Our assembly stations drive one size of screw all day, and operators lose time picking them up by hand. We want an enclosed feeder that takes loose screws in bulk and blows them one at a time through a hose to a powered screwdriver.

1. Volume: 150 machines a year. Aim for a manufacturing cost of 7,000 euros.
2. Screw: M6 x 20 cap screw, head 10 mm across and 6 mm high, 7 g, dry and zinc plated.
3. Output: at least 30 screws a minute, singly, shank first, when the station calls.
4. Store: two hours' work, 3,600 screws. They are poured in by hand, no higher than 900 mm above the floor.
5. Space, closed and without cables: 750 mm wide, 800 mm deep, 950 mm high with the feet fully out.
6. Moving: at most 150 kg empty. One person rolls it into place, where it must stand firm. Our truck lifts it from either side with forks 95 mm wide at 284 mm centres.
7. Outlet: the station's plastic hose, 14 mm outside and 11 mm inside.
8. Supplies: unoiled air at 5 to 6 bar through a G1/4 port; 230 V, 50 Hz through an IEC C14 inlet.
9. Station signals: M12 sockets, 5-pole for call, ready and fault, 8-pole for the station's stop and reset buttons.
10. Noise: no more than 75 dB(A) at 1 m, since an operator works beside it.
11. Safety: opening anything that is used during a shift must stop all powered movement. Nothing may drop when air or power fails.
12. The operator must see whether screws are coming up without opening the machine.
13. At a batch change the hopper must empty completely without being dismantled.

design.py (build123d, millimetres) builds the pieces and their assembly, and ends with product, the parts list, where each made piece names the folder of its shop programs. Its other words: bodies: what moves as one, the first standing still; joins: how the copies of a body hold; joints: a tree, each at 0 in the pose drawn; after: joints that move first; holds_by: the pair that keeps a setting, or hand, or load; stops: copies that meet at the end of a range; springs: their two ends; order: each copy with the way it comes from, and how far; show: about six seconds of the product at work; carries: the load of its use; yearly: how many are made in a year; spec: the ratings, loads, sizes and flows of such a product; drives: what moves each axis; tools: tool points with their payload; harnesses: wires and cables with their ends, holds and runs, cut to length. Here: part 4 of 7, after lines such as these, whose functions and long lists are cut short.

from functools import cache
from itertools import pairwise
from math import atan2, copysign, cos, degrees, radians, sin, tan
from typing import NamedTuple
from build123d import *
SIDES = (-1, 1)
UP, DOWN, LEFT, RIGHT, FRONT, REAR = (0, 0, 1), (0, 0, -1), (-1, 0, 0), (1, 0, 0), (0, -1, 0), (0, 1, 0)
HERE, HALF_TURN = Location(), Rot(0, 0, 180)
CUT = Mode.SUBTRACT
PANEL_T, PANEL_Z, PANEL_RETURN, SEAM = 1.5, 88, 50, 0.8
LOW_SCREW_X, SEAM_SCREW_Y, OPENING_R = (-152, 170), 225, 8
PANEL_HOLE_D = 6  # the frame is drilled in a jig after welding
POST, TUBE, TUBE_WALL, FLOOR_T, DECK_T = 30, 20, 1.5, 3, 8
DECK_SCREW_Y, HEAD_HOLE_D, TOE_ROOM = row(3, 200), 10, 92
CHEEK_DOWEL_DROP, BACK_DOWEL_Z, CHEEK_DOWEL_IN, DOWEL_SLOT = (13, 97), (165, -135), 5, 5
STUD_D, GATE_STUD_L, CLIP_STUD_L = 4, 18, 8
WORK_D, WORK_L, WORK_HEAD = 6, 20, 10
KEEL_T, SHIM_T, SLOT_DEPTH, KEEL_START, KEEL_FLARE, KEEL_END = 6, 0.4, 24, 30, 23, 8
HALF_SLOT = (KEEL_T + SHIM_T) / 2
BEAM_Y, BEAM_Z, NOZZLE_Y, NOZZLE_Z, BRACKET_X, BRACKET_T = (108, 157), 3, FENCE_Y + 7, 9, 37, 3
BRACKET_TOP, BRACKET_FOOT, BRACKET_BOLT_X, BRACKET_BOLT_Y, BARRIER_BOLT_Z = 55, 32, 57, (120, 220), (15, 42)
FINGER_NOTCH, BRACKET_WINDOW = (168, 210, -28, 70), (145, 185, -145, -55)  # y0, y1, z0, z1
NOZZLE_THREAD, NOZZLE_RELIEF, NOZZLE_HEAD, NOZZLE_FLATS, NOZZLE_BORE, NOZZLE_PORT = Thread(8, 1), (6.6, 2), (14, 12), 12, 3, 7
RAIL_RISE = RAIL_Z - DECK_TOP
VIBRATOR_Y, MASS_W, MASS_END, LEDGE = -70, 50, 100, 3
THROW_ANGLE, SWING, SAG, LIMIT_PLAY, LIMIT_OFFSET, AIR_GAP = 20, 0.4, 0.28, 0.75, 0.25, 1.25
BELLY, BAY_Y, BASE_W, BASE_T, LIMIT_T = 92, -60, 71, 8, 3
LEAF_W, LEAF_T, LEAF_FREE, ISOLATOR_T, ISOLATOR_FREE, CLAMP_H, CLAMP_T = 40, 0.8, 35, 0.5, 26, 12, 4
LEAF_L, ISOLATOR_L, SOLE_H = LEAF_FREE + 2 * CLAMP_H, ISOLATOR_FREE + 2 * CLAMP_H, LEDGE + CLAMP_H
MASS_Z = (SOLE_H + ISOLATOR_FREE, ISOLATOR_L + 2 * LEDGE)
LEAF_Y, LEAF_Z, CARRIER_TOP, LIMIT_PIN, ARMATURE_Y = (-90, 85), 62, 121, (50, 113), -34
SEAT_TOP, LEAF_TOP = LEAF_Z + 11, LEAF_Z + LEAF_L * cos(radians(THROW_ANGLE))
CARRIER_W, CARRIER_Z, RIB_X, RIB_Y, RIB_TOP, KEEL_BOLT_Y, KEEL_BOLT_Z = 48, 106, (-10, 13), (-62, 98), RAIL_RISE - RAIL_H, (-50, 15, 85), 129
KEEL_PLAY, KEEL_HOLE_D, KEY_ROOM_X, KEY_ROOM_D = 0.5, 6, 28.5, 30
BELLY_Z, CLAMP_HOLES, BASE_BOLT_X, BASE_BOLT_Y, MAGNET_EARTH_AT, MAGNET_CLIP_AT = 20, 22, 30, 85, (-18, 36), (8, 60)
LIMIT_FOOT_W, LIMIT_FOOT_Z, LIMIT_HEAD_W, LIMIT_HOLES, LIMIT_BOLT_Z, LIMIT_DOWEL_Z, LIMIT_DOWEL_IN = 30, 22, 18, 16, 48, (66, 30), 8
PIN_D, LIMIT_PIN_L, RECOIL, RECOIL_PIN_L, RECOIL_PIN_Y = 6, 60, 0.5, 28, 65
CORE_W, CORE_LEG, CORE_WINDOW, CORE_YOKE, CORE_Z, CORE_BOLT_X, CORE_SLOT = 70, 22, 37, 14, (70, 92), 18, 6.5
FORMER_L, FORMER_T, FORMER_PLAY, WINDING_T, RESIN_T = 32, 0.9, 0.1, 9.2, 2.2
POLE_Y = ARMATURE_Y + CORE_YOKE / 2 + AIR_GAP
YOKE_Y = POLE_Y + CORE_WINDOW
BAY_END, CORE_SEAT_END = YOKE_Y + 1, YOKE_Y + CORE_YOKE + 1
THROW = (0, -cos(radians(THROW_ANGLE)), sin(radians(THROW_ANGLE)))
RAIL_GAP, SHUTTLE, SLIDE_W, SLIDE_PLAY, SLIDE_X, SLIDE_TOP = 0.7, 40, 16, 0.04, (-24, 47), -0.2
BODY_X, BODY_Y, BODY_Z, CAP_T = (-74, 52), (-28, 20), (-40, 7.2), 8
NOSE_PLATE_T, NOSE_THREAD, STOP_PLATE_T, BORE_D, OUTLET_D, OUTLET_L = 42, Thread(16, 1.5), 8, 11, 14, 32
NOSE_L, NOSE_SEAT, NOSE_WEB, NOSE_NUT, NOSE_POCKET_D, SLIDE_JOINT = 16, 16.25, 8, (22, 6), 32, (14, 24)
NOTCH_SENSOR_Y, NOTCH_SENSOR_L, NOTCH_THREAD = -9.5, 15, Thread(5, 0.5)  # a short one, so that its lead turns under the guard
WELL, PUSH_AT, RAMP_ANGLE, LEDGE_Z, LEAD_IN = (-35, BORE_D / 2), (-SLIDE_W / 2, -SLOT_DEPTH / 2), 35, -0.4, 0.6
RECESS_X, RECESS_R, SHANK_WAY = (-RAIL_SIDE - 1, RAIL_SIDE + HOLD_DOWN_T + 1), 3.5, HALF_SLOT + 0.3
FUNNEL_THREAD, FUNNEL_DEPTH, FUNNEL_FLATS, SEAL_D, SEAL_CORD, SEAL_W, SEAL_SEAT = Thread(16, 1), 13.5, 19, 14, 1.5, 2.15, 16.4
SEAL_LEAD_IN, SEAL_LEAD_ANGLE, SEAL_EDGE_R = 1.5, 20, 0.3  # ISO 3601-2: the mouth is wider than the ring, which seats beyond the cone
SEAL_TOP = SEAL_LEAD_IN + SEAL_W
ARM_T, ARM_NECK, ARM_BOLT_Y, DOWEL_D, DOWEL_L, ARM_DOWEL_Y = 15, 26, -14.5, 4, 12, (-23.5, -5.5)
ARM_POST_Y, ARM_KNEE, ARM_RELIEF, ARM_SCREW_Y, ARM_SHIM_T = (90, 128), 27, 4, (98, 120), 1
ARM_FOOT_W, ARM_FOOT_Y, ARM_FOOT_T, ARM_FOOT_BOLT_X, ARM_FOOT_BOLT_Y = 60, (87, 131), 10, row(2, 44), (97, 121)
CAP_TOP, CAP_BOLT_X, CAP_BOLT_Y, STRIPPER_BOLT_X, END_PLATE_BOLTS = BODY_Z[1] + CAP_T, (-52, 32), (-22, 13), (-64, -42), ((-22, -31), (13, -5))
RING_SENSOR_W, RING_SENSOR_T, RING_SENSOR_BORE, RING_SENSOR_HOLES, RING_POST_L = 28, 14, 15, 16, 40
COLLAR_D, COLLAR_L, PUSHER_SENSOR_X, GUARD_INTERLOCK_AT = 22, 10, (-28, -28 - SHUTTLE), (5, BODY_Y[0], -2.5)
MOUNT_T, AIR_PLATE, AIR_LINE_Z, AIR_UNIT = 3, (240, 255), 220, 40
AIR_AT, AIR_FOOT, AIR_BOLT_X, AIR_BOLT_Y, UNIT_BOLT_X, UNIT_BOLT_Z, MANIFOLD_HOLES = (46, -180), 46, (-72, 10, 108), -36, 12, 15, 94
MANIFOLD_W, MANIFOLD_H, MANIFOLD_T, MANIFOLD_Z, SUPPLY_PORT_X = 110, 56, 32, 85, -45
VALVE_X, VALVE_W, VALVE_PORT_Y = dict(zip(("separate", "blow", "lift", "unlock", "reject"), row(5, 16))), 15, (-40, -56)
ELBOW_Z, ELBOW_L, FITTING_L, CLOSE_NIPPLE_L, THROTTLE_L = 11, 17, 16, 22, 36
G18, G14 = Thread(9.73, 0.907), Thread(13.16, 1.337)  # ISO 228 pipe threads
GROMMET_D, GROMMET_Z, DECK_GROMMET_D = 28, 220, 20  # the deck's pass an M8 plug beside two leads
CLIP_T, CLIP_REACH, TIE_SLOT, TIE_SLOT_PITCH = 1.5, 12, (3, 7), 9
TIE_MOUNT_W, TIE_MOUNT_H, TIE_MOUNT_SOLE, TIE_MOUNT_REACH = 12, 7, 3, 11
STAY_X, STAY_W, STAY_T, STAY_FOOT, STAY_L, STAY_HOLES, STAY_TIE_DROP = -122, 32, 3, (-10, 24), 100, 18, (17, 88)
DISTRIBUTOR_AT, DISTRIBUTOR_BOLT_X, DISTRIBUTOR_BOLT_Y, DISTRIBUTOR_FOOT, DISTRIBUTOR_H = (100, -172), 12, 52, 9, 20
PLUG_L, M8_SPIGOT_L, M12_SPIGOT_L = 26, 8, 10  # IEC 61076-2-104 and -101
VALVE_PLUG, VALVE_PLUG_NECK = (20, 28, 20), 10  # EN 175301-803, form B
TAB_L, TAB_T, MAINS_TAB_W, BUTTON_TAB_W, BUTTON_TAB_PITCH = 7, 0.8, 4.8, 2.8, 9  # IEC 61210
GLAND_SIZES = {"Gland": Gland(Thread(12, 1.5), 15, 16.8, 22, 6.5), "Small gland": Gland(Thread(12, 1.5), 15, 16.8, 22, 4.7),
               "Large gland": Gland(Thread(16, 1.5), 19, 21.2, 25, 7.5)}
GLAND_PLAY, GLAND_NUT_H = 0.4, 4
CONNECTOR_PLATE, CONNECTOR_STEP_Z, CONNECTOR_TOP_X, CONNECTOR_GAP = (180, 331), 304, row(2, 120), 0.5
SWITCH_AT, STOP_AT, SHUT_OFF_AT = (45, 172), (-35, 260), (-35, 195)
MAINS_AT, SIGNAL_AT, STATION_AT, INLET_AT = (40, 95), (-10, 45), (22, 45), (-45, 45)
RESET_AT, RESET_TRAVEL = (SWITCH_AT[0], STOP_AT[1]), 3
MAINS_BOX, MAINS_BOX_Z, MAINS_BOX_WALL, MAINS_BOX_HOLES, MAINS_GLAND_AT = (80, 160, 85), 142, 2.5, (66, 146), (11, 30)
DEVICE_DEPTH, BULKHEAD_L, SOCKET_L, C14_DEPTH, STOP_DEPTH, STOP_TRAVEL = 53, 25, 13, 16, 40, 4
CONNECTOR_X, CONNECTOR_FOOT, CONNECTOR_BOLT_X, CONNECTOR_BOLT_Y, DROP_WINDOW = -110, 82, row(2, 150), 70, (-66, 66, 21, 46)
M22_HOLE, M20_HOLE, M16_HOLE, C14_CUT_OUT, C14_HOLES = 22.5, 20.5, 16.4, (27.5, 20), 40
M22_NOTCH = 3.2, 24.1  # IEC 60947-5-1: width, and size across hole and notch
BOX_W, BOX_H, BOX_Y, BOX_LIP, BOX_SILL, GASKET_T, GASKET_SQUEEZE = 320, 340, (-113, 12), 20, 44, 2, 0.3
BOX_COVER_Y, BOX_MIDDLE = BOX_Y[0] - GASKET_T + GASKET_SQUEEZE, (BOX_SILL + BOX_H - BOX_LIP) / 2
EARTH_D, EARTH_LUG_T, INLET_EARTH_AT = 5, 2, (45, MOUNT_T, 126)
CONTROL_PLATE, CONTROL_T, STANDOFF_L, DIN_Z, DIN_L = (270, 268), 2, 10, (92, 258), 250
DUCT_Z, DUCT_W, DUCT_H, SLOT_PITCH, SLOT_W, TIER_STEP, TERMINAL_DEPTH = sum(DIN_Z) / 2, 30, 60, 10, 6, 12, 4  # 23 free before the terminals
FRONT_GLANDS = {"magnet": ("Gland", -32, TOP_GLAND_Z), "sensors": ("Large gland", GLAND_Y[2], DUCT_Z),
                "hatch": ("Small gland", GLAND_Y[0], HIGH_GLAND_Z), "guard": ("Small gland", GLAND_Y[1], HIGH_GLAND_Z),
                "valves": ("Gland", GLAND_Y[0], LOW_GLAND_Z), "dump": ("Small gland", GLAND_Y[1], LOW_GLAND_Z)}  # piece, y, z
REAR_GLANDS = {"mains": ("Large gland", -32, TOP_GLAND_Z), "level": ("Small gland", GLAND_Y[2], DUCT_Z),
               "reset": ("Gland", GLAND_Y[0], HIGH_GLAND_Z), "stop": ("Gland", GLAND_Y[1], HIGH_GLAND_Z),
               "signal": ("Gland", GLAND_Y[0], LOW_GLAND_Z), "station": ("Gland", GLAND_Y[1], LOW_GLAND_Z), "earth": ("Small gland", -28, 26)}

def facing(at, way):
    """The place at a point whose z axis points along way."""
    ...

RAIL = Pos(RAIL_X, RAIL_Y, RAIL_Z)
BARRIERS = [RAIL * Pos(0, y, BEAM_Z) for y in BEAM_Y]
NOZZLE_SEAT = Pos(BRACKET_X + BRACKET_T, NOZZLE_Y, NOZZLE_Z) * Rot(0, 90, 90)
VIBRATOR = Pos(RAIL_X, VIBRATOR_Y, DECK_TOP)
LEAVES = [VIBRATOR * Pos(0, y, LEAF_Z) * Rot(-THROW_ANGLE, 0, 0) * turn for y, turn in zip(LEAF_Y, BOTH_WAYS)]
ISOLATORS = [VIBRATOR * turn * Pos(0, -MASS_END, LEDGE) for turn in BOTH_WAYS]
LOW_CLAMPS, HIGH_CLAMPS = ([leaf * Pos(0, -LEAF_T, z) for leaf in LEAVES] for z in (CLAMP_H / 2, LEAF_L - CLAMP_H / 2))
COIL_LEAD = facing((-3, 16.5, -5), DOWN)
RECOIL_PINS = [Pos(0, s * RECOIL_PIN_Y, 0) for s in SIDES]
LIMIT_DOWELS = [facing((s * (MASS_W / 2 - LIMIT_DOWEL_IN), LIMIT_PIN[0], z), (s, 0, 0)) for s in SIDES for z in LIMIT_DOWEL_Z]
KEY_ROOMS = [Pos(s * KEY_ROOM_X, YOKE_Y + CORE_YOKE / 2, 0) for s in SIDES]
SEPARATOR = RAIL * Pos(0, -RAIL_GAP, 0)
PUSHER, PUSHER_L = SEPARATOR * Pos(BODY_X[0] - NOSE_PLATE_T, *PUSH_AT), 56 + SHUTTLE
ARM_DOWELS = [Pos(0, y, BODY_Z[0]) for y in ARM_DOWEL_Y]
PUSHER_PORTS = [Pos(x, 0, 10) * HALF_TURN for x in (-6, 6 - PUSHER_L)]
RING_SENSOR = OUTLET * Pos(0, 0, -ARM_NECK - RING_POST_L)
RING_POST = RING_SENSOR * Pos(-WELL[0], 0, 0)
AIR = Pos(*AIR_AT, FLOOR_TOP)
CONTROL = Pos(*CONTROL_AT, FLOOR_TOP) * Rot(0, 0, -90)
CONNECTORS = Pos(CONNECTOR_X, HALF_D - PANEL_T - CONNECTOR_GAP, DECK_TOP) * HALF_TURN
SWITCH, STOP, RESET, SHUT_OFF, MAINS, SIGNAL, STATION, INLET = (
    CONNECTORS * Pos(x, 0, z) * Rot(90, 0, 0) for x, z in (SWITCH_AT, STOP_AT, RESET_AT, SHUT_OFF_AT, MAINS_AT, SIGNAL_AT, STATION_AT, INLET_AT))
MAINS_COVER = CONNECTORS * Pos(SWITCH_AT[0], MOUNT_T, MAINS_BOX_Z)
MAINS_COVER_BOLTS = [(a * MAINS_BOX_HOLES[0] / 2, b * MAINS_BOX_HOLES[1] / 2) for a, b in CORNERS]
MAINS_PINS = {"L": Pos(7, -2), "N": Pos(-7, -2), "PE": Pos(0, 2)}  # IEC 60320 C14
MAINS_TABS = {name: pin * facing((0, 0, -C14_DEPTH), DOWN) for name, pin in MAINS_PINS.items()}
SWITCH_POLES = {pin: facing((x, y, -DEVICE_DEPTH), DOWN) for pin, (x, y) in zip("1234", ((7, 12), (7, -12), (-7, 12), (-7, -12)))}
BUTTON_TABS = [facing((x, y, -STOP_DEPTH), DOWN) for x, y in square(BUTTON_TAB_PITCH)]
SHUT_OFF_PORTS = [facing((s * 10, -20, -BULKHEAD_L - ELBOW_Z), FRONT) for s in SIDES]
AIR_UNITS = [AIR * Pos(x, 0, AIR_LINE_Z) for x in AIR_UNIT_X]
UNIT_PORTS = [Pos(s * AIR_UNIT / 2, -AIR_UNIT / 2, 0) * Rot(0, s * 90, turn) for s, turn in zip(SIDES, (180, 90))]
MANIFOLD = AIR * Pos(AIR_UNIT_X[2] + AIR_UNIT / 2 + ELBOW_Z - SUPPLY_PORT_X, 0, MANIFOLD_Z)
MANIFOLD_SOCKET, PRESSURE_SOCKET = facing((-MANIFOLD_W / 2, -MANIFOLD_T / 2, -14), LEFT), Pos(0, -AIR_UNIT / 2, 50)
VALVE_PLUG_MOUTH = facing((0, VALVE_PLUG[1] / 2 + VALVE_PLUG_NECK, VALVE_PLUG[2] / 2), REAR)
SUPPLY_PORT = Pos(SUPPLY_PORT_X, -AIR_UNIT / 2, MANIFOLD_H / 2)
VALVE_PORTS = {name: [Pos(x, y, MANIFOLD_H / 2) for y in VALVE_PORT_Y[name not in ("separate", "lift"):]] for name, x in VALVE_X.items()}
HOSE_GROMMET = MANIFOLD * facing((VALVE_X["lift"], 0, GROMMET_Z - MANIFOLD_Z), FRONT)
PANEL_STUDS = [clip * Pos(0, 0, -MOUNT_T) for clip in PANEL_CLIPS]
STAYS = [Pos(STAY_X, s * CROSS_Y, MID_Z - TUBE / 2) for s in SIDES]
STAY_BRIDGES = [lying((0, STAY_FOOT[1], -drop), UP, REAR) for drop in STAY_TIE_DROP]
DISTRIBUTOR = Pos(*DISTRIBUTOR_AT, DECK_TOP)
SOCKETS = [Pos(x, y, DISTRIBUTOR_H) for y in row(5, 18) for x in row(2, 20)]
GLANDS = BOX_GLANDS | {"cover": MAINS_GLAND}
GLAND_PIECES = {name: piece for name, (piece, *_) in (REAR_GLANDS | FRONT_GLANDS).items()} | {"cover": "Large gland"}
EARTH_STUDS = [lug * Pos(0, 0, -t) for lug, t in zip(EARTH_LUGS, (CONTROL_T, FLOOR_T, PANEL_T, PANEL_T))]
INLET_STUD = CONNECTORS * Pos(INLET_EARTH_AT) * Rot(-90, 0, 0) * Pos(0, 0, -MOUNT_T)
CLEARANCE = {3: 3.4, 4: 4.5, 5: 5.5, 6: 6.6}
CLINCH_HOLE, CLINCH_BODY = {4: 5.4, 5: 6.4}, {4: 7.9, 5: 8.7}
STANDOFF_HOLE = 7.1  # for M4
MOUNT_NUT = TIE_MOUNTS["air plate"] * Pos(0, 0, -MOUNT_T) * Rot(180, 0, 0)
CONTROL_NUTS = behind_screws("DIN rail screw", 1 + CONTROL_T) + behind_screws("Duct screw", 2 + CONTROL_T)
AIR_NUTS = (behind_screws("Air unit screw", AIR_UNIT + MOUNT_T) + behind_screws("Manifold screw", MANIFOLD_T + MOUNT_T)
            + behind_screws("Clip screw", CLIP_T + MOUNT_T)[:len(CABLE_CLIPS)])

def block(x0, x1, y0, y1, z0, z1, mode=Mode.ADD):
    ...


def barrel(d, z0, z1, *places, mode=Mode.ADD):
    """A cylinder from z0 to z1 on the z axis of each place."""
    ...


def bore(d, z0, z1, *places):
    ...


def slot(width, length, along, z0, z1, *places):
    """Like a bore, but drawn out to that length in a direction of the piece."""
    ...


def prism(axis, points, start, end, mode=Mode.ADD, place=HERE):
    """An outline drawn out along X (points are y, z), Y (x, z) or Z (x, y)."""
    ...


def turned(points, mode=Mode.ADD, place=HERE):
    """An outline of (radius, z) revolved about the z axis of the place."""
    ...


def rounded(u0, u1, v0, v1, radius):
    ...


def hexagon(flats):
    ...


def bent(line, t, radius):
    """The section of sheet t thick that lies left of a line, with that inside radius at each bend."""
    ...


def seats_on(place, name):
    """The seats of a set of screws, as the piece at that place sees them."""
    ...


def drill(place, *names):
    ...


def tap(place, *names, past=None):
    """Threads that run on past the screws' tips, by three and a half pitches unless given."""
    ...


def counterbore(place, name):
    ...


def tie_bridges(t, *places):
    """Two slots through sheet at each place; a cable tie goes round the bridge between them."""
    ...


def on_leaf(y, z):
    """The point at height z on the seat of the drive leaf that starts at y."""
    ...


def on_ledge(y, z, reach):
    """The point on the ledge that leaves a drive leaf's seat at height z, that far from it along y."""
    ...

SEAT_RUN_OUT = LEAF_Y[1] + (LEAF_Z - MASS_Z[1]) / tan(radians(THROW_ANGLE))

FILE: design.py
def make_counterweight():
    (low, high), (front, rear) = MASS_Z, LEAF_Y
    end = [(BELLY, BELLY_Z), (BELLY, low), (MASS_END, low), (MASS_END, high - LEDGE), (MASS_END + LEDGE, high - LEDGE), (MASS_END + LEDGE, high)]
    with BuildPart() as part:
        prism("X", [*end, (SEAT_RUN_OUT, high), on_leaf(rear, LEAF_Z), on_leaf(rear, SEAT_TOP), on_leaf(front, SEAT_TOP), on_leaf(front, LEAF_Z),
                    on_ledge(front, LEAF_Z, -LEDGE), (front - LEDGE, high), *[(-y, z) for y, z in end[::-1]]], -MASS_W / 2, MASS_W / 2)
        block(-MASS_W, MASS_W, BAY_Y, BAY_END, high, SEAT_TOP, CUT)  # bay for coil and armature
        block(-MASS_W, MASS_W, BAY_Y, CORE_SEAT_END, CORE_Z[0], SEAT_TOP, CUT)  # seat of the core
        bore(PIN_D + 2 * RECOIL, SOLE_H, RECOIL_PIN_L + 2, *RECOIL_PINS)  # the pins keep the isolating leaves from overbending
        bore(DOWEL_D, -2, LIMIT_DOWEL_IN, *LIMIT_DOWELS)
        tap(VIBRATOR, "Leaf screw", "Magnet screw", "Limit screw", "Earth screw", "Clip screw")
    return part.part


def make_rail_carrier():
    """Each half of the rail stands on a rib; the keel is screwed to the right one, through holes in the left."""
    front, rear = LEAF_Y
    nose = on_leaf(front, CARRIER_Z)[0]
    tail = on_ledge(rear, LEAF_TOP, LEDGE)
    with BuildPart() as part:
        prism("X", [(nose, CARRIER_Z), on_leaf(rear, CARRIER_Z), on_leaf(rear, LEAF_TOP), tail, (tail[0], CARRIER_TOP), (nose, CARRIER_TOP),
                    on_ledge(front, LEAF_TOP, nose - on_leaf(front, LEAF_TOP)[0]), on_leaf(front, LEAF_TOP)], -CARRIER_W / 2, CARRIER_W / 2)
        block(*RIB_X, *RIB_Y, CARRIER_TOP, RIB_TOP)
        block(-HALF_SLOT - KEEL_PLAY, KEEL_T - HALF_SLOT, *RIB_Y, CARRIER_TOP, RIB_TOP, CUT)
        bore(HEAD_HOLE_D, 0, CARRIER_W, *seats_on(VIBRATOR, "Keel screw"))
        bore(KEY_ROOM_D, CARRIER_Z, CARRIER_TOP, *KEY_ROOMS)  # for the key of the magnet's screws
        bore(PIN_D, -MASS_W, MASS_W, facing((0, *LIMIT_PIN), RIGHT))  # for the limit pin
        tap(VIBRATOR, "Armature screw", past=6)
        tap(VIBRATOR, "Leaf screw", "Keel screw")
    return part.part


def make_drive_leaf():
    with BuildPart() as part:
        block(-LEAF_W / 2, LEAF_W / 2, -LEAF_T, 0, 0, LEAF_L)
        drill(LEAVES[0], "Leaf screw")
    return part.part


def make_isolating_leaf():
    with BuildPart() as part:
        block(-LEAF_W / 2, LEAF_W / 2, -ISOLATOR_T, 0, 0, ISOLATOR_L)
        drill(ISOLATORS[0], "Leaf screw")
    return part.part


def make_leaf_clamp():
    with BuildPart() as part:
        prism("Y", rounded(-LEAF_W / 2, LEAF_W / 2, -CLAMP_H / 2, CLAMP_H / 2, 1), -CLAMP_T, 0)
        drill(HIGH_CLAMPS[0], "Leaf screw")
    return part.part


def make_armature():
    with BuildPart() as part:
        block(-CORE_W / 2, CORE_W / 2, ARMATURE_Y - CORE_YOKE / 2, ARMATURE_Y + CORE_YOKE / 2, *CORE_Z)
        drill(VIBRATOR, "Armature screw")
    return part.part


def make_armature_spacer():
    with BuildPart() as part:
        block(-CARRIER_W / 2, CARRIER_W / 2, ARMATURE_Y - CORE_YOKE / 2, ARMATURE_Y + CORE_YOKE / 2, CORE_Z[1], CARRIER_Z)
        drill(VIBRATOR, "Armature screw")
    return part.part


def make_magnet_core():
    """With the carrier on its leaves, it is pushed in its slots against a feeler gauge on the armature, and tightened."""
    with BuildPart() as part:
        block(-CORE_W / 2, CORE_W / 2, POLE_Y, YOKE_Y + CORE_YOKE, *CORE_Z)
        for s in SIDES:
            block(s * CORE_LEG / 2, s * (CORE_W - CORE_LEG) / 2, POLE_Y, YOKE_Y, *CORE_Z, CUT)
        slot(CLEARANCE[5], CORE_SLOT, REAR, CORE_Z[0] - CORE_Z[1], 0, *seats_on(VIBRATOR, "Magnet screw"))
    return part.part


def round_leg(inner, outer, z0, z1):
    """A sleeve between two distances from the core's middle leg."""
    for distance, mode in ((outer, Mode.ADD), (inner, CUT)):
        half = CORE_LEG / 2 + distance
        prism("Z", rounded(-half, half, -half, half, distance), z0, z1, mode)


WINDING = (FORMER_PLAY + FORMER_T, FORMER_PLAY + FORMER_T + WINDING_T)


def make_coil_former():
    with BuildPart() as part:
        round_leg(FORMER_PLAY, WINDING[0], 0, FORMER_L)
        for z in (0, FORMER_L - FORMER_T):
            round_leg(FORMER_PLAY, WINDING[1], z, z + FORMER_T)
        block(-9, 9, CORE_LEG / 2 + 1, CORE_LEG - 1, COIL_LEAD.position.Z, 0)  # boss in which the cable is soldered on and potted
        bore(5, -5 - FORMER_T, 0, COIL_LEAD)
    return part.part


def make_coil():
    with BuildPart() as part:
        round_leg(*WINDING, FORMER_T, FORMER_L - FORMER_T)
    return part.part


def make_coil_resin():
    """Cast round the wound former, flanges and all; the nearest bare steel is 10 from the winding along the bonded joint."""
    with BuildPart() as part:
        round_leg(FORMER_PLAY, WINDING[1] + RESIN_T, -RESIN_T, FORMER_L + RESIN_T)
        add([make_coil_former(), make_coil()], mode=CUT)
        bore(5, -5 - FORMER_T, 0, COIL_LEAD)
    return part.part


def make_limit_blank():
    (y, z), foot, head = LIMIT_PIN, LIMIT_FOOT_W / 2, LIMIT_HEAD_W / 2
    with BuildPart() as part:
        prism("X", [(y - foot, LIMIT_FOOT_Z, 2), (y + foot, LIMIT_FOOT_Z, 2), (y + head, z + head, 5), (y - head, z + head, 5)], -LIMIT_T / 2, LIMIT_T / 2)
        drill(VIBRATOR * Pos((MASS_W + LIMIT_T) / 2, 0, 0), "Limit screw")
    return part.part

def make_limit_plate():
    """Two dowels, in a hole and a slot, place it on the counterweight and take the pin's blows."""
    upper, lower = (facing((0, LIMIT_PIN[0], z), RIGHT) for z in LIMIT_DOWEL_Z)
    with BuildPart() as part:
        add(make_limit_blank())
        bore(PIN_D + 2 * LIMIT_PLAY, -2, 2, facing(Vector(0, *LIMIT_PIN) - Vector(THROW) * LIMIT_OFFSET, RIGHT))
        bore(DOWEL_D, -2, 2, upper)
        slot(DOWEL_D, DOWEL_SLOT, UP, -2, 2, lower)
    return part.part


def make_sensor_bracket():
    with BuildPart() as part:
        prism("Y", bent([(BRACKET_X, BRACKET_TOP), (BRACKET_X, -RAIL_RISE), (BRACKET_X + BRACKET_FOOT, -RAIL_RISE)], BRACKET_T, BRACKET_T),
              BEAM_Y[0] - 10, NOZZLE_Y + 15)
        for opening in (FINGER_NOTCH, BRACKET_WINDOW):
            prism("X", rounded(*opening, 10), BRACKET_X, BRACKET_X + BRACKET_T, CUT)
        bore(NOZZLE_THREAD.d + 0.5, -BRACKET_T, 0, NOZZLE_SEAT)
        drill(RAIL, "Bracket screw", "Barrier screw")
    return part.part


def make_light_barrier():
    with BuildPart() as part:
        prism("Y", rounded(-BRACKET_X, BRACKET_X, -7, 52, 2), -5, 5)
        block(-25, 25, -5, 5, -7, 36, CUT)
        tap(BARRIERS[0], "Barrier screw", past=1.5)
    return part.part


NOZZLE_TIP = [(2.5, -24), (3.3, -10), (3.3, -9), (NOZZLE_THREAD.d / 2, -8.3)]


def make_nozzle():
    """M8 x 1 outside, with a relief, and an M5 port."""
    r, (d, length), (root, width), port = NOZZLE_BORE / 2, NOZZLE_HEAD, NOZZLE_RELIEF, NOZZLE_HEAD[1] - NOZZLE_PORT
    with BuildPart() as part:
        turned([(r, NOZZLE_TIP[0][1]), *NOZZLE_TIP, (NOZZLE_THREAD.d / 2, -width), (root / 2, -width), (root / 2, 0), (d / 2, 0), (d / 2, length),
                (2.5, length), (2.5, port), (r, port)])
        spanner_flats(NOZZLE_FLATS, length / 2, length)
    return part.part


# ---------------------------------------------------------------- separator


def ramp_x(y, aside):
    """Where a line that runs beside the screw's way into the well crosses y; aside counts away from the stripper."""
    return WELL[0] + (WELL[1] - y) / tan(radians(RAMP_ANGLE)) + aside / sin(radians(RAMP_ANGLE))


def exit_way(half):
    """From the slide's channel to the well, open by half beside the screw's way."""
    y = WELL[1] + half * cos(radians(RAMP_ANGLE))
    return [(ramp_x(-1, half), -1), (ramp_x(y, half), y), (WELL[0] - BORE_D / 2, WELL[1]), (WELL[0] - BORE_D / 2, -1)]


RAMP = -BORE_D / 2 + 0.3
WEDGE_TIP = WORK_HEAD / 2 + 0.5
WEDGE = [(ramp_x(y, RAMP + 0.2) + SHUTTLE, y) for y in (SLIDE_PLAY - SLIDE_W, (ramp_x(0, RAMP + 0.2) + SHUTTLE - WEDGE_TIP) * tan(radians(RAMP_ANGLE)))]


def make_separator_body():
    (low, high), seat = BODY_Z, SEAL_SEAT / 2
    mouth = seat + SEAL_LEAD_IN * tan(radians(SEAL_LEAD_ANGLE))
    with BuildPart() as part:
        block(*BODY_X, *BODY_Y, *BODY_Z)
        block(*BODY_X, -SLIDE_W, 0, -SLOT_DEPTH, high, CUT)
        block(*RECESS_X, 0, BODY_Y[1], low, high, CUT)  # room for the vibrating end of the rail
        bore(BORE_D, low, high, Pos(*WELL))
        prism("Z", exit_way(BORE_D / 2), LEDGE_Z, high, CUT)  # for the head
        prism("Z", exit_way(SHANK_WAY), -SLOT_DEPTH, high, CUT)  # for the shank
        bore(FUNNEL_THREAD.d, low, low + FUNNEL_DEPTH, Pos(*WELL))  # M16 x 1
        turned([(0, -1), (COLLAR_D / 2, -1), (COLLAR_D / 2, 0), (mouth, 0, SEAL_EDGE_R), (seat, SEAL_LEAD_IN, SEAL_EDGE_R), (seat, SEAL_TOP), (0, SEAL_TOP)],
               CUT, Pos(*WELL, low))  # the O-ring's seat and its lead-in
        bore(DOWEL_D, 0, 8, *ARM_DOWELS)
        tap(SEPARATOR, "Separator screw", "Cap screw", "Nose plate screw", "Stop plate screw", "Guard interlock screw")
    return part.part


def make_separator_slide():
    """Its notch takes one screw. The wedge parts it from the queue, drives its head along the stripper into the well, and shuts the well for the blow."""
    front, rear, neck = SLIDE_PLAY - SLIDE_W, -SLIDE_PLAY, WORK_HEAD / 2
    with BuildPart() as part:
        block(*SLIDE_X, front, rear, -SLOT_DEPTH, SLIDE_TOP)
        prism("Z", [(SLIDE_X[1], front), (SLIDE_X[1], rear), (WEDGE_TIP, rear), *WEDGE[::-1]], SLIDE_TOP, BODY_Z[1] - 2 * SLIDE_PLAY)
        bore(2 * HALF_SLOT, -SLOT_DEPTH, 0, Pos(0, -neck))
        mouth = [(HALF_SLOT, -neck), (HALF_SLOT, rear - LEAD_IN), (HALF_SLOT + LEAD_IN, rear)]
        prism("Z", mouth + [(-x, y) for x, y in mouth[::-1]], -SLOT_DEPTH, 0, CUT)
        bore(6, 0, 16, facing((SLIDE_X[0], *PUSH_AT), RIGHT))  # M6 for the floating joint
    return part.part


def make_stripper():
    """Hangs from the cap, just over the slide; its ramp meets the screw's head."""
    front, rear, nose = 0.1 - SLIDE_W, -0.1, 2 - SLIDE_W
    with BuildPart() as part:
        prism("Z", [(BODY_X[0] + 1, front), (ramp_x(nose, RAMP), front), (ramp_x(nose, RAMP), nose), (ramp_x(rear, RAMP), rear), (BODY_X[0] + 1, rear)],
              0, BODY_Z[1])
        tap(SEPARATOR, "Stripper screw", past=4)
    return part.part


def make_separator_cap():
    (x0, x1), (y0, y1), left, right = BODY_X, BODY_Y, RECESS_X[0] - 1, RECESS_X[1] + 1
    with BuildPart() as part:
        prism("Z", [(x0, y0), (x1, y0), (x1, y1), (right, y1), (right, 0, RECESS_R), (left, 0, RECESS_R), (left, y1), (x0, y1)], BODY_Z[1], CAP_TOP)
        bore(G18.d, BODY_Z[1], CAP_TOP, Pos(*WELL))  # G1/8 blow port
        bore(NOTCH_THREAD.d, BODY_Z[1], CAP_TOP, Pos(0, NOTCH_SENSOR_Y))  # M5 x 0.5
        drill(SEPARATOR, "Cap screw", "Stripper screw")
    return part.part


def make_nose_plate():
    """The M16 x 1.5 nose of an ISO 6432 cylinder passes its web; the pocket takes the nut, and the floating joint at the end of its stroke."""
    axis = facing((BODY_X[0], *PUSH_AT), LEFT)
    with BuildPart() as part:
        block(BODY_X[0] - NOSE_PLATE_T, BODY_X[0], *BODY_Y, *BODY_Z)
        bore(NOSE_SEAT, 0, NOSE_PLATE_T, axis)
        bore(NOSE_POCKET_D, 0, NOSE_PLATE_T - NOSE_WEB, axis)
        bore(3, 0, NOSE_PLATE_T, Pos(0, 0, 2 - NOSE_POCKET_D / 2) * axis)  # lets air and chips out
        drill(SEPARATOR, "Nose plate screw")
        tap(SEPARATOR, "Mount screw")
    return part.part


def make_slide_joint():
    """Floating joint M6: it takes 0.5 of offset and 4 degrees between rod and slide."""
    d, length = SLIDE_JOINT
    with BuildPart() as part:
        barrel(6, -10, 0)
        prism("Z", hexagon(10), 0, length)
        barrel(d, 4, length - 6)
        bore(6, length - 12, length)
    return part.part


def make_notch_sensor():
    """Looks down at the far rim of the head, which comes under it only when the shank is wholly in the notch."""
    with BuildPart() as part:
        barrel(NOTCH_THREAD.d, 0, NOTCH_SENSOR_L)
    return part.part


def make_stop_plate():
    with BuildPart() as part:
        block(BODY_X[1], BODY_X[1] + STOP_PLATE_T, *BODY_Y, *BODY_Z)
        bore(5, 0, STOP_PLATE_T, facing((BODY_X[1], *PUSH_AT), RIGHT))  # M5 for the stop screw
        bore(4, 0, STOP_PLATE_T, facing((BODY_X[1], PUSH_AT[0], 2 - SLOT_DEPTH), RIGHT))  # lets air and chips out
        drill(SEPARATOR, "Stop plate screw")
    return part.part


FUNNEL_TAIL = [(OUTLET_D / 2 - 0.5, -OUTLET_L), (OUTLET_D / 2, 1 - OUTLET_L), (OUTLET_D / 2, -COLLAR_L), (COLLAR_D / 2, -COLLAR_L)]
FUNNEL_NOSE = [(7.3, FUNNEL_DEPTH - 0.5), (7.3, FUNNEL_DEPTH - 3.3), (FUNNEL_THREAD.d / 2, FUNNEL_DEPTH - 4)]
FUNNEL_MOUTH = [(6.5, FUNNEL_DEPTH - 0.5), (BORE_D / 2, FUNNEL_DEPTH - 7)]


def spanner_flats(across, z0, z1):
    for s in SIDES:
        block(s * across / 2, s * across, -across, across, z0, z1, CUT)


def make_funnel():
    """M16 x 1 into the body, with a greased O-ring in the thread's relief; its tail is a 14 x 11 tube for a push-in coupling."""
    with BuildPart() as part:
        turned([(BORE_D / 2, -OUTLET_L), *FUNNEL_TAIL, (COLLAR_D / 2, 0), (FUNNEL_THREAD.d / 2, 0), (FUNNEL_THREAD.d / 2, SEAL_LEAD_IN),
                (SEAL_D / 2, SEAL_LEAD_IN), (SEAL_D / 2, SEAL_TOP), (FUNNEL_THREAD.d / 2, SEAL_TOP), *FUNNEL_NOSE[::-1], *FUNNEL_MOUTH])
        spanner_flats(FUNNEL_FLATS, -COLLAR_L, 0)
    return part.part


def make_funnel_seal():
    with BuildPart() as part:
        Torus((SEAL_D + SEAL_CORD) / 2, SEAL_CORD / 2)
    return part.part


def make_separator_arm():
    (front, rear), nose = ARM_POST_Y, BODY_Y[0] - 1
    foot, seat, top, under = ARM_FOOT_T - RAIL_RISE, BODY_Z[0] - ARM_SHIM_T, BODY_Z[0] - ARM_RELIEF, BODY_Z[0] - ARM_NECK
    with BuildPart() as part:
        prism("X", [(front, foot), (rear, foot), (rear, top - ARM_KNEE), (rear - ARM_KNEE, top), (4, top, 10), (0, seat), (nose, seat),
                    (nose, under), (front, under, 30)], -ARM_T / 2, ARM_T / 2)
        bore(DOWEL_D, -8, 0, *ARM_DOWELS)
        drill(SEPARATOR, "Separator screw")
        tap(SEPARATOR, "Arm screw", "Ring sensor screw")
        tap(SEPARATOR, "Mount screw", past=6)
    return part.part


def make_separator_shim():
    """Picked from strips of 0.3 to 2, so that the slide lies just under the top of the rail."""
    with BuildPart() as part:
        prism("Z", rounded(-ARM_T / 2, ARM_T / 2, BODY_Y[0] - 1, 0, 1), BODY_Z[0] - ARM_SHIM_T, BODY_Z[0])
        bore(CLEARANCE[DOWEL_D], -ARM_SHIM_T, 0, *ARM_DOWELS)
        drill(SEPARATOR, "Separator screw")
    return part.part


def make_ring_sensor_post():
    with BuildPart() as part:
        block(-ARM_T / 2, ARM_T / 2, -RING_SENSOR_W / 2, RING_SENSOR_W / 2, 0, RING_POST_L)
        drill(RING_POST, "Ring sensor screw")
    return part.part


def make_arm_foot():
    with BuildPart() as part:
        prism("Z", rounded(-ARM_FOOT_W / 2, ARM_FOOT_W / 2, *ARM_FOOT_Y, 3), -RAIL_RISE, ARM_FOOT_T - RAIL_RISE)
        counterbore(SEPARATOR, "Arm screw")
        bore(CLEARANCE[6], -ARM_FOOT_T, 0, *seats_on(SEPARATOR, "Arm foot screw"))  # wide, to set the notch and its gap to the rail
    return part.part


def make_separator_cylinder():
    """ISO 6432, 16 bore; x = 0 is the shoulder behind its nose."""
    along = Rot(0, 90, 0)
    with BuildPart() as part:
        barrel(18, -PUSHER_L, 0, along)
        for x in (-12, -PUSHER_L):
            prism("X", rounded(-10, 10, -10, 10, 5), x, x + 12)
        barrel(NOSE_THREAD.d, 0, NOSE_L, along)
        bore(16, -33 - SHUTTLE, -23, along)
        bore(6.06, -23, NOSE_L, along)
        bore(5, -5, 0, *PUSHER_PORTS)
        bore(2.5, 6 - PUSHER_L, -6, Pos(0, 0, 5.2) * along)  # from each port to its end of the barrel
    return part.part


def make_separator_rod():
    along = Rot(0, 90, 0)
    with BuildPart() as part:
        barrel(15.94, -33, -23, along)
        barrel(6, -23, 38 + SHUTTLE, along)
    return part.part


def make_band_switch():
    along = Rot(0, 90, 0)
    with BuildPart() as part:
        barrel(21, -4, 4, along)
        block(-11, 11, -15, -9.2, -3, 3)
        bore(18, -4, 4, along)
        block(-4, 4, 0, 12, -8.4, 8.4, CUT)
    return part.part


def make_ring_sensor():
    """The station's plastic feed hose is pushed up through it into the coupling."""
    half = RING_SENSOR_W / 2
    with BuildPart() as part:
        prism("Z", rounded(-half, ARM_T / 2 - WELL[0], -half, half, 2), -RING_SENSOR_T, 0)
        bore(RING_SENSOR_BORE, -RING_SENSOR_T, 0)
        drill(RING_SENSOR, "Ring sensor screw")
    return part.part


def make_hose_coupling():
    with BuildPart() as part:
        turned([(7, 21), (10, 21), (10, 18), (11.5, 18), (11.5, -18), (10, -18), (10, -21), (7, -21), (7, -1), (5.5, -1), (5.5, 1), (7, 1)])
    return part.part


# ---------------------------------------------------------------- air set and connectors


def spigot(thread):
    """The threaded end of a push-in fitting, with its hexagon on z = 0."""
    barrel(thread, -4 if thread == 5 else -6, 0)
    prism("Z", hexagon(round(thread) + 3), 0, 4)


@cache
def make_elbow(thread, hose, needle=0):
    """Its hose leaves toward -y; needle is how far a throttle's screw stands out."""
    arm = facing((0, 0, ELBOW_Z), FRONT)
    with BuildPart() as part:
        spigot(thread)
        barrel(hose + 5, 4, 18)
        barrel(hose + 4, 0, ELBOW_L, arm)
        if needle:
            barrel(6, 18, 18 + needle)
        bore(hose, 3, ELBOW_L, arm)
        bore(hose - 1.5, 0, 3, arm)
        bore(hose - 1, -6, 15)
    return part.part


def make_lift_throttle():
    """Stands on the manifold, behind the front service cover; its knob points toward -y."""
    needle = facing((0, 0, THROTTLE_L / 2 + 2), FRONT)
    with BuildPart() as part:
        spigot(G18.d)
        barrel(12, 4, THROTTLE_L)
        barrel(5, 0, 10, needle)
        barrel(8, 10, 15, needle)
        bore(6, THROTTLE_L - 12, THROTTLE_L)
        bore(4, -6, THROTTLE_L)
    return part.part


def make_fitting(thread, hose):
    with BuildPart() as part:
        spigot(thread)
        barrel(hose + 5, 4, FITTING_L - 3)
        barrel(hose + 2, FITTING_L - 3, FITTING_L - 1.5)
        barrel(hose + 5, FITTING_L - 1.5, FITTING_L)  # release ring
        bore(hose, 2, FITTING_L)
        bore(hose - 1, -6, 2)
    return part.part


def make_grommet(hole, t, lip):
    """For a plate that lies under z = 0."""
    r = hole / 2
    with BuildPart() as part:
        turned([(r - 3, 2, 1.5), (r + lip, 2, 1), (r + lip, 0), (r, 0), (r, -t), (r + lip, -t), (r + lip, -t - 2, 1), (r - 3, -t - 2, 1.5)])
    return part.part


def make_edge_strip(axis, opening, start, end):
    """Lines an opening in a sheet that lies from start to end along the axis."""
    (u0, u1, v0, v1), wall, lap = opening, 1.2, 4

    def window(grown):
        return rounded(u0 - grown, u1 + grown, v0 - grown, v1 + grown, OPENING_R + grown)

    with BuildPart() as part:
        prism(axis, window(0), start, end)
        prism(axis, window(lap), start - wall, start)
        prism(axis, window(lap), end, end + wall)
        prism(axis, window(-wall), start - wall, end + wall, CUT)
    return part.part


def clip_eye(d):
    return facing((0, CLIP_REACH, d / 2 + CLIP_T), RIGHT)


def make_clip(d, screw=4):
    with BuildPart() as part:
        prism("Z", [(-5, -5, 4), (5, -5, 4), (5, CLIP_REACH), (-5, CLIP_REACH)], 0, CLIP_T)
        barrel(d + 2.4, -5, 5, clip_eye(d))
        bore(d, -5, 5, clip_eye(d))
        bore(CLEARANCE[screw], 0, CLIP_T)
    return part.part


def make_tie_mount():
    """The cable lies along x, over the screw's head and on the bridge through which its tie passes."""
    half, x = TIE_MOUNT_W / 2, TIE_MOUNT_REACH
    with BuildPart() as part:
        prism("Z", [(-half, -half, 5), (x + 4.5, -half), (x + 4.5, half), (-half, half, 5)], 0, TIE_MOUNT_SOLE)
        prism("X", [(-half, TIE_MOUNT_SOLE), (half, TIE_MOUNT_SOLE), (3, TIE_MOUNT_H, 1), (-3, TIE_MOUNT_H, 1)], x - 4.5, x + 4.5)
        block(x - 2.6, x + 2.6, -half, half, 0, TIE_MOUNT_H - 2.5, CUT)
        bore(CLEARANCE[5], 0, TIE_MOUNT_SOLE)
    return part.part


def make_cable_stay():
    heel, leg = STAY_FOOT
    with BuildPart() as part:
        prism("X", bent([(leg, -STAY_L), (leg, 0), (heel, 0)], STAY_T, STAY_T), -STAY_W / 2, STAY_W / 2)
        fillet(part.edges().filter_by(Axis.Y).group_by(Axis.Z)[0], 8)
        tie_bridges(STAY_T, *STAY_BRIDGES)
        drill(STAYS[0], "Stay screw")
    return part.part


def make_air_plate():
    width, height = AIR_PLATE
    with BuildPart() as part:
        prism("X", bent([(-AIR_FOOT, 0), (MOUNT_T, 0), (MOUNT_T, height)], MOUNT_T, MOUNT_T), -width / 2, width / 2)
        fillet(part.edges().filter_by(Axis.Y).group_by(Axis.Z)[-1], 5)
        bore(GROMMET_D, -MOUNT_T, 0, AIR.inverse() * HOSE_GROMMET)
        bore(CLINCH_HOLE[5], -MOUNT_T, 0, AIR.inverse() * MOUNT_NUT)
        drill(AIR, "Plate screw")
        bore(CLINCH_HOLE[4], -MOUNT_T, 0, *[AIR.inverse() * nut for nut in AIR_NUTS])
    return part.part


def air_unit():
    """The body that the modules of the service unit share, ported G1/4 along x."""
    half = AIR_UNIT / 2
    prism("Y", rounded(-half, half, -half, half, 2), -AIR_UNIT, 0)
    bore(8, -AIR_UNIT, 0, UNIT_PORTS[0])
    bore(G14.d, -12.5, 0, *UNIT_PORTS)
    drill(AIR_UNITS[1], "Air unit screw")


def make_filter_regulator():
    middle = Pos(0, -AIR_UNIT / 2, 0)
    with BuildPart() as part:
        air_unit()
        barrel(30, 20, 62, middle)  # knob
        barrel(34, -90, -20, middle)  # bowl
        fillet([part.edges().sort_by(Axis.Z)[k] for k in (0, -1)], 5)
        barrel(10, -104, -90, middle)  # drain
        barrel(28, AIR_UNIT, AIR_UNIT + 14, facing((0, 0, 0), FRONT))  # gauge
    return part.part


def make_dump_valve():
    with BuildPart() as part:
        air_unit()
        block(-11, 11, -35, -5, 20, 58)  # solenoid
        barrel(16, -55, -20, Pos(0, -AIR_UNIT / 2, 0))  # silencer
        tap(AIR_UNITS[1], "Valve plug screw", past=2)
    return part.part


def make_valve_plug():
    width, height, depth = VALVE_PLUG
    with BuildPart() as part:
        prism("Z", rounded(-width / 2, width / 2, -height / 2, height / 2, 2), 0, depth)
        turned([(0, -VALVE_PLUG_NECK), (6, -VALVE_PLUG_NECK), (4, 0), (0, 0)], place=VALVE_PLUG_MOUTH)
        bore(CLEARANCE[3], 0, depth)
    return part.part


def make_pressure_switch():
    with BuildPart() as part:
        air_unit()
        block(-15, 15, -35, -5, 20, 50)
        barrel(8, 0, M8_SPIGOT_L, PRESSURE_SOCKET)  # M8 connector
    return part.part


def make_close_nipple():
    """Joins two modules of the service unit."""
    with BuildPart() as part:
        barrel(G14.d, -CLOSE_NIPPLE_L / 2, CLOSE_NIPPLE_L / 2)
        bore(8, -CLOSE_NIPPLE_L / 2, CLOSE_NIPPLE_L / 2)
    return part.part


def make_valve_manifold():
    """One base and one plug for five valves: 5/2 for the separator, 5/3 with pressurised centre for the lift, 3/2 for its rod lock, 2/2 for the jets."""
    w, h = MANIFOLD_W / 2, MANIFOLD_H / 2
    with BuildPart() as part:
        block(-w, w, -MANIFOLD_T, 0, -h, h)
        for x in VALVE_X.values():
            block(x - VALVE_W / 2, x + VALVE_W / 2, -2 * MANIFOLD_T, -MANIFOLD_T, -h, h)
            block(x - 7, x + 7, 4 - 2 * MANIFOLD_T, -MANIFOLD_T - 2, -h - 22, -h)  # solenoid
            barrel(5, 0, 2, facing((x, -2 * MANIFOLD_T, 8 - h), FRONT))  # manual override
        barrel(12, -h - 22, -h, *[Pos(s * SUPPLY_PORT_X, -10, 0) for s in SIDES])  # silencers
        barrel(11, 0, M12_SPIGOT_L, MANIFOLD_SOCKET)  # M12 connector
        bore(G14.d, -12.5, 0, SUPPLY_PORT)
        bore(G18.d, -8.5, 0, *[port for ports in VALVE_PORTS.values() for port in ports])
        drill(MANIFOLD, "Manifold screw")
    return part.part


def make_distributor():
    with BuildPart() as part:
        prism("Z", rounded(-20, 20, -58, 58, 4), 0, DISTRIBUTOR_FOOT)
        prism("Z", rounded(-20, 20, -46, 46, 3), DISTRIBUTOR_FOOT, DISTRIBUTOR_H)
        barrel(12, 46, 58, facing((0, 0, 11), FRONT))  # outlet of the trunk cable
        bore(8, -7, 0, *SOCKETS)  # M8 x 1
        drill(DISTRIBUTOR, "Distributor screw")
    return part.part


def make_sensor_plug():
    with BuildPart() as part:
        turned([(0, -6), (4, -6), (4, 0), (5, 0), (5, 7), (4.5, 7), (4.5, 18), (2.8, PLUG_L), (0, PLUG_L)])
    return part.part


def make_socket_cap():
    with BuildPart() as part:
        turned([(0, -6), (4, -6), (4, 0), (5, 0), (5, 4, 1), (0, 4)])
    return part.part


def make_connector_plate():
    (width, height), (notch, across), back = CONNECTOR_PLATE, M22_NOTCH, TUBE - CONNECTOR_GAP
    (x, z), (w, h) = MAINS_AT, C14_CUT_OUT
    with BuildPart() as part:
        prism("X", bent([(back, height), (back, CONNECTOR_STEP_Z), (0, CONNECTOR_STEP_Z), (0, 0), (CONNECTOR_FOOT, 0)], MOUNT_T, MOUNT_T), -width / 2, width / 2)
        prism("Y", rounded(x - w / 2, x + w / 2, z - h / 2, z + h / 2, 3), 0, MOUNT_T, CUT)  # for an IEC 60320 C14 inlet
        for d, places in ((M22_HOLE, [SWITCH_AT, STOP_AT, RESET_AT, SHUT_OFF_AT]), (M16_HOLE, [SIGNAL_AT, STATION_AT]), (M20_HOLE, [INLET_AT])):
            bore(d, 0, MOUNT_T, *[facing((x, 0, z), REAR) for x, z in places])
        for x, z in (SWITCH_AT, SHUT_OFF_AT):
            block(x - notch / 2, x + notch / 2, 0, MOUNT_T, z, z + across - M22_HOLE / 2, CUT)
        bore(PANEL_HOLE_D, -MOUNT_T, 0, *seats_on(CONNECTORS, "Connector top screw"))
        prism("Z", rounded(*DROP_WINDOW, OPENING_R), 0, MOUNT_T, CUT)  # lines drop behind the deck
        drill(CONNECTORS, "Connector plate screw", "Mains cover screw")
        bore(EARTH_D, 0, MOUNT_T, CONNECTORS.inverse() * INLET_STUD)
        bore(STUD_D, 0, MOUNT_T, *[CONNECTORS.inverse() * stud for stud in PANEL_STUDS])
        tap(CONNECTORS, "Inlet screw")
    return part.part


def panel_body(width):
    """The part of a 22 mm device that lies behind the plate, with its M22 x 1.5 neck and the key that takes its torque."""
    prism("Z", rounded(-width / 2, width / 2, -width / 2, width / 2, 2), -DEVICE_DEPTH, -MOUNT_T)
    barrel(22, -MOUNT_T, 7)
    block(-1.4, 1.4, 0, 12.5, -MOUNT_T, -0.5)


def make_main_switch():
    with BuildPart() as part:
        panel_body(46)
        bore(6.5, -TERMINAL_DEPTH, 0, *SWITCH_POLES.values())
    return part.part


def make_shut_off_valve():
    with BuildPart() as part:
        panel_body(40)
        bore(G14.d, -12.5, 0, *SHUT_OFF_PORTS)
        barrel(14, -DEVICE_DEPTH - 20, -DEVICE_DEPTH)  # silencer
    return part.part


def make_rotary_collar():
    with BuildPart() as part:
        turned([(11, 0), (24, 0), (24, 12, 2), (5.05, 12), (5.05, 9), (11, 9)])
    return part.part


def make_rotary_knob():
    with BuildPart() as part:
        turned([(0, 7.2), (8, 7.2), (8, 8.9), (5, 8.9), (5, 12.1), (21, 12.1), (21, 15, 1), (0, 15)])
        prism("Z", rounded(-5, 5, -20, 20, 3), 15, 28)
        bore(7, -5, 5, facing((0, 11, 21), RIGHT))  # for a padlock
    return part.part


def tabs(width, places):
    """Quick-connect tabs, each along the z axis of its place."""
    with Locations(*[place * Pos(0, 0, TAB_L / 2) for place in places]):
        Box(TAB_T, width, TAB_L)


def make_button_body():
    """The contacts of a push button in their barrel, M22 x 1.5."""
    with BuildPart() as part:
        turned([(0, -STOP_DEPTH), (9, -STOP_DEPTH), (9, -16), (11, -16), (11, 0), (15, 0), (15, 12), (8.05, 12), (8.05, 2), (0, 2)])
        tabs(BUTTON_TAB_W, BUTTON_TABS)
    return part.part


def make_stop_head():
    with BuildPart() as part:
        turned([(0, 2 + STOP_TRAVEL), (8, 2 + STOP_TRAVEL), (8, 18), (20, 18), (20, 30, 8), (0, 30)])
    return part.part


def make_reset_head():
    with BuildPart() as part:
        turned([(0, 2 + RESET_TRAVEL), (8, 2 + RESET_TRAVEL), (8, 15, 1), (0, 15)])
    return part.part

def make_mains_inlet():
    """IEC 60320 C14 with a screw flange; each pin ends behind in a tab."""
    with BuildPart() as part:
        prism("Z", rounded(-25, 25, -11, 11, 6), 0, 3)
        prism("Z", rounded(-13.5, 13.5, -9.75, 9.75, 3), -C14_DEPTH, 0)
        prism("Z", [(-12, -8, 2), (12, -8, 2), (12, 3), (7, 8), (-7, 8), (-12, 3)], -14, 3, CUT)
        with Locations(*[pin * Pos(0, 0, -14) for pin in MAINS_PINS.values()]):
            Box(2, 4, 12, align=(Align.CENTER, Align.CENTER, Align.MIN))
        tabs(MAINS_TAB_W, MAINS_TABS.values())
        drill(MAINS, "Inlet screw")
    return part.part


def gland_holes(place, wall, *names):
    for name in names:
        bore(GLAND_SIZES[GLAND_PIECES[name]].thread.d + GLAND_PLAY, -wall, 0, place.inverse() * GLANDS[name])


def make_mains_cover():
    """Shuts inlet, main switch and earth stud in against the plate, which lies on y = 0."""
    (width, height, depth), wall = MAINS_BOX, MAINS_BOX_WALL
    with BuildPart() as part:
        for t, mode in ((0, Mode.ADD), (wall, CUT)):
            prism("Y", rounded(t - width / 2, width / 2 - t, t - height / 2, height / 2 - t, 6 - t), 0, depth - t, mode)
        barrel(11, 0, depth, *[facing((x, 0, z), REAR) for x, z in MAINS_COVER_BOLTS])
        gland_holes(MAINS_COVER, wall, "cover")
        tap(MAINS_COVER, "Mains cover screw", past=2)
    return part.part


def bulkhead(thread, flats, length=BULKHEAD_L):
    """A connector that is held in the plate by a nut."""
    prism("Z", hexagon(flats), 0, 8)
    barrel(thread, -length, 0)


def make_panel_socket(pin, count, radius, middle=True):
    """M12 to IEC 61076-2-101 and -111, with a ring of so many contacts; its cable is potted in."""
    with BuildPart() as part:
        bulkhead(16, 19, SOCKET_L)
        bore(12, -1, 8)  # M12 x 1
        barrel(8, -1, 7)
        bore(pin, 1, 7, *PolarLocations(radius, count).locations, *[HERE] * middle)
    return part.part


def make_air_inlet():
    with BuildPart() as part:
        bulkhead(20, 24)
        bore(8, -BULKHEAD_L, 8)
        for z in (-BULKHEAD_L, -4.5):
            bore(G14.d, z, z + 12.5)  # G1/4 port at each end
    return part.part


# ---------------------------------------------------------------- control box


def make_control_box():
    (front, back), half = BOX_Y, BOX_W / 2 - PANEL_T
    with BuildPart() as part:
        prism("X", bent([(front, BOX_SILL), (front, 0), (back, 0), (back, BOX_H), (front, BOX_H), (front, BOX_H - BOX_LIP)], PANEL_T, PANEL_T), -half, half)
        bore(EARTH_D, 0, PANEL_T, CONTROL.inverse() * EARTH_STUDS[3])
        bore(CLINCH_HOLE[4], -10, 0, *seats_on(CONTROL, "Box cover screw"))
        bore(STANDOFF_HOLE, -back, 0, *seats_on(CONTROL, "Control plate screw"))
        drill(CONTROL, "Box screw")
    return part.part


def gland_wall(side, glands):
    """An end of the box; its lip lies between those of the box, with a relief at each end."""
    (front, back), x, low, high = BOX_Y, side * BOX_W / 2, BOX_SILL + 0.3, BOX_H - BOX_LIP - 0.3
    root, relief, r = front + 5, 2, 2 * PANEL_T
    prism("X", [(front, 0, r), (back, 0, r), (back, BOX_H, r), (front, BOX_H, r), (front, high + relief), (root, high + relief, 1),
                (root, low - relief, 1), (front, low - relief)], x - side * PANEL_T, x)
    prism("Z", bent([(x - side * BOX_LIP, front), (x, front), (x, root)][::side], PANEL_T, PANEL_T), low, high)
    gland_holes(CONTROL, PANEL_T, *glands)
    bore(CLINCH_HOLE[4], -10, 0, *seats_on(CONTROL, "Box cover screw"))


def make_front_gland_wall():
    with BuildPart() as part:
        gland_wall(1, FRONT_GLANDS)
    return part.part


def make_rear_gland_wall():
    with BuildPart() as part:
        gland_wall(-1, REAR_GLANDS)
    return part.part


def box_mouth(grown, radius):
    half = BOX_W / 2 - BOX_LIP + grown
    return rounded(-half, half, BOX_SILL - grown, BOX_H - BOX_LIP + grown, radius)


def make_box_gasket():
    with BuildPart() as part:
        prism("Y", box_mouth(BOX_LIP - 2 * PANEL_T, 4), BOX_Y[0] - GASKET_T, BOX_Y[0])
        prism("Y", box_mouth(0, 2), BOX_Y[0] - GASKET_T, BOX_Y[0], CUT)
        drill(CONTROL, "Box cover screw")
    return part.part


def make_box_cover():
    with BuildPart() as part:
        prism("Y", box_mouth(BOX_LIP, 5), BOX_COVER_Y - PANEL_T, BOX_COVER_Y)
        bore(EARTH_D, 0, PANEL_T, CONTROL.inverse() * EARTH_STUDS[2])
        drill(CONTROL, "Box cover screw")
    return part.part


def make_control_plate():
    w, h = (v / 2 for v in CONTROL_PLATE)
    with BuildPart() as part:
        prism("Y", rounded(-w, w, BOX_MIDDLE - h, BOX_MIDDLE + h, 5), 0, CONTROL_T)
        drill(CONTROL, "Control plate screw")
        bore(EARTH_D, 0, CONTROL_T, CONTROL.inverse() * EARTH_STUDS[0])
        bore(CLINCH_HOLE[4], -CONTROL_T, 0, *[CONTROL.inverse() * nut for nut in CONTROL_NUTS])
    return part.part
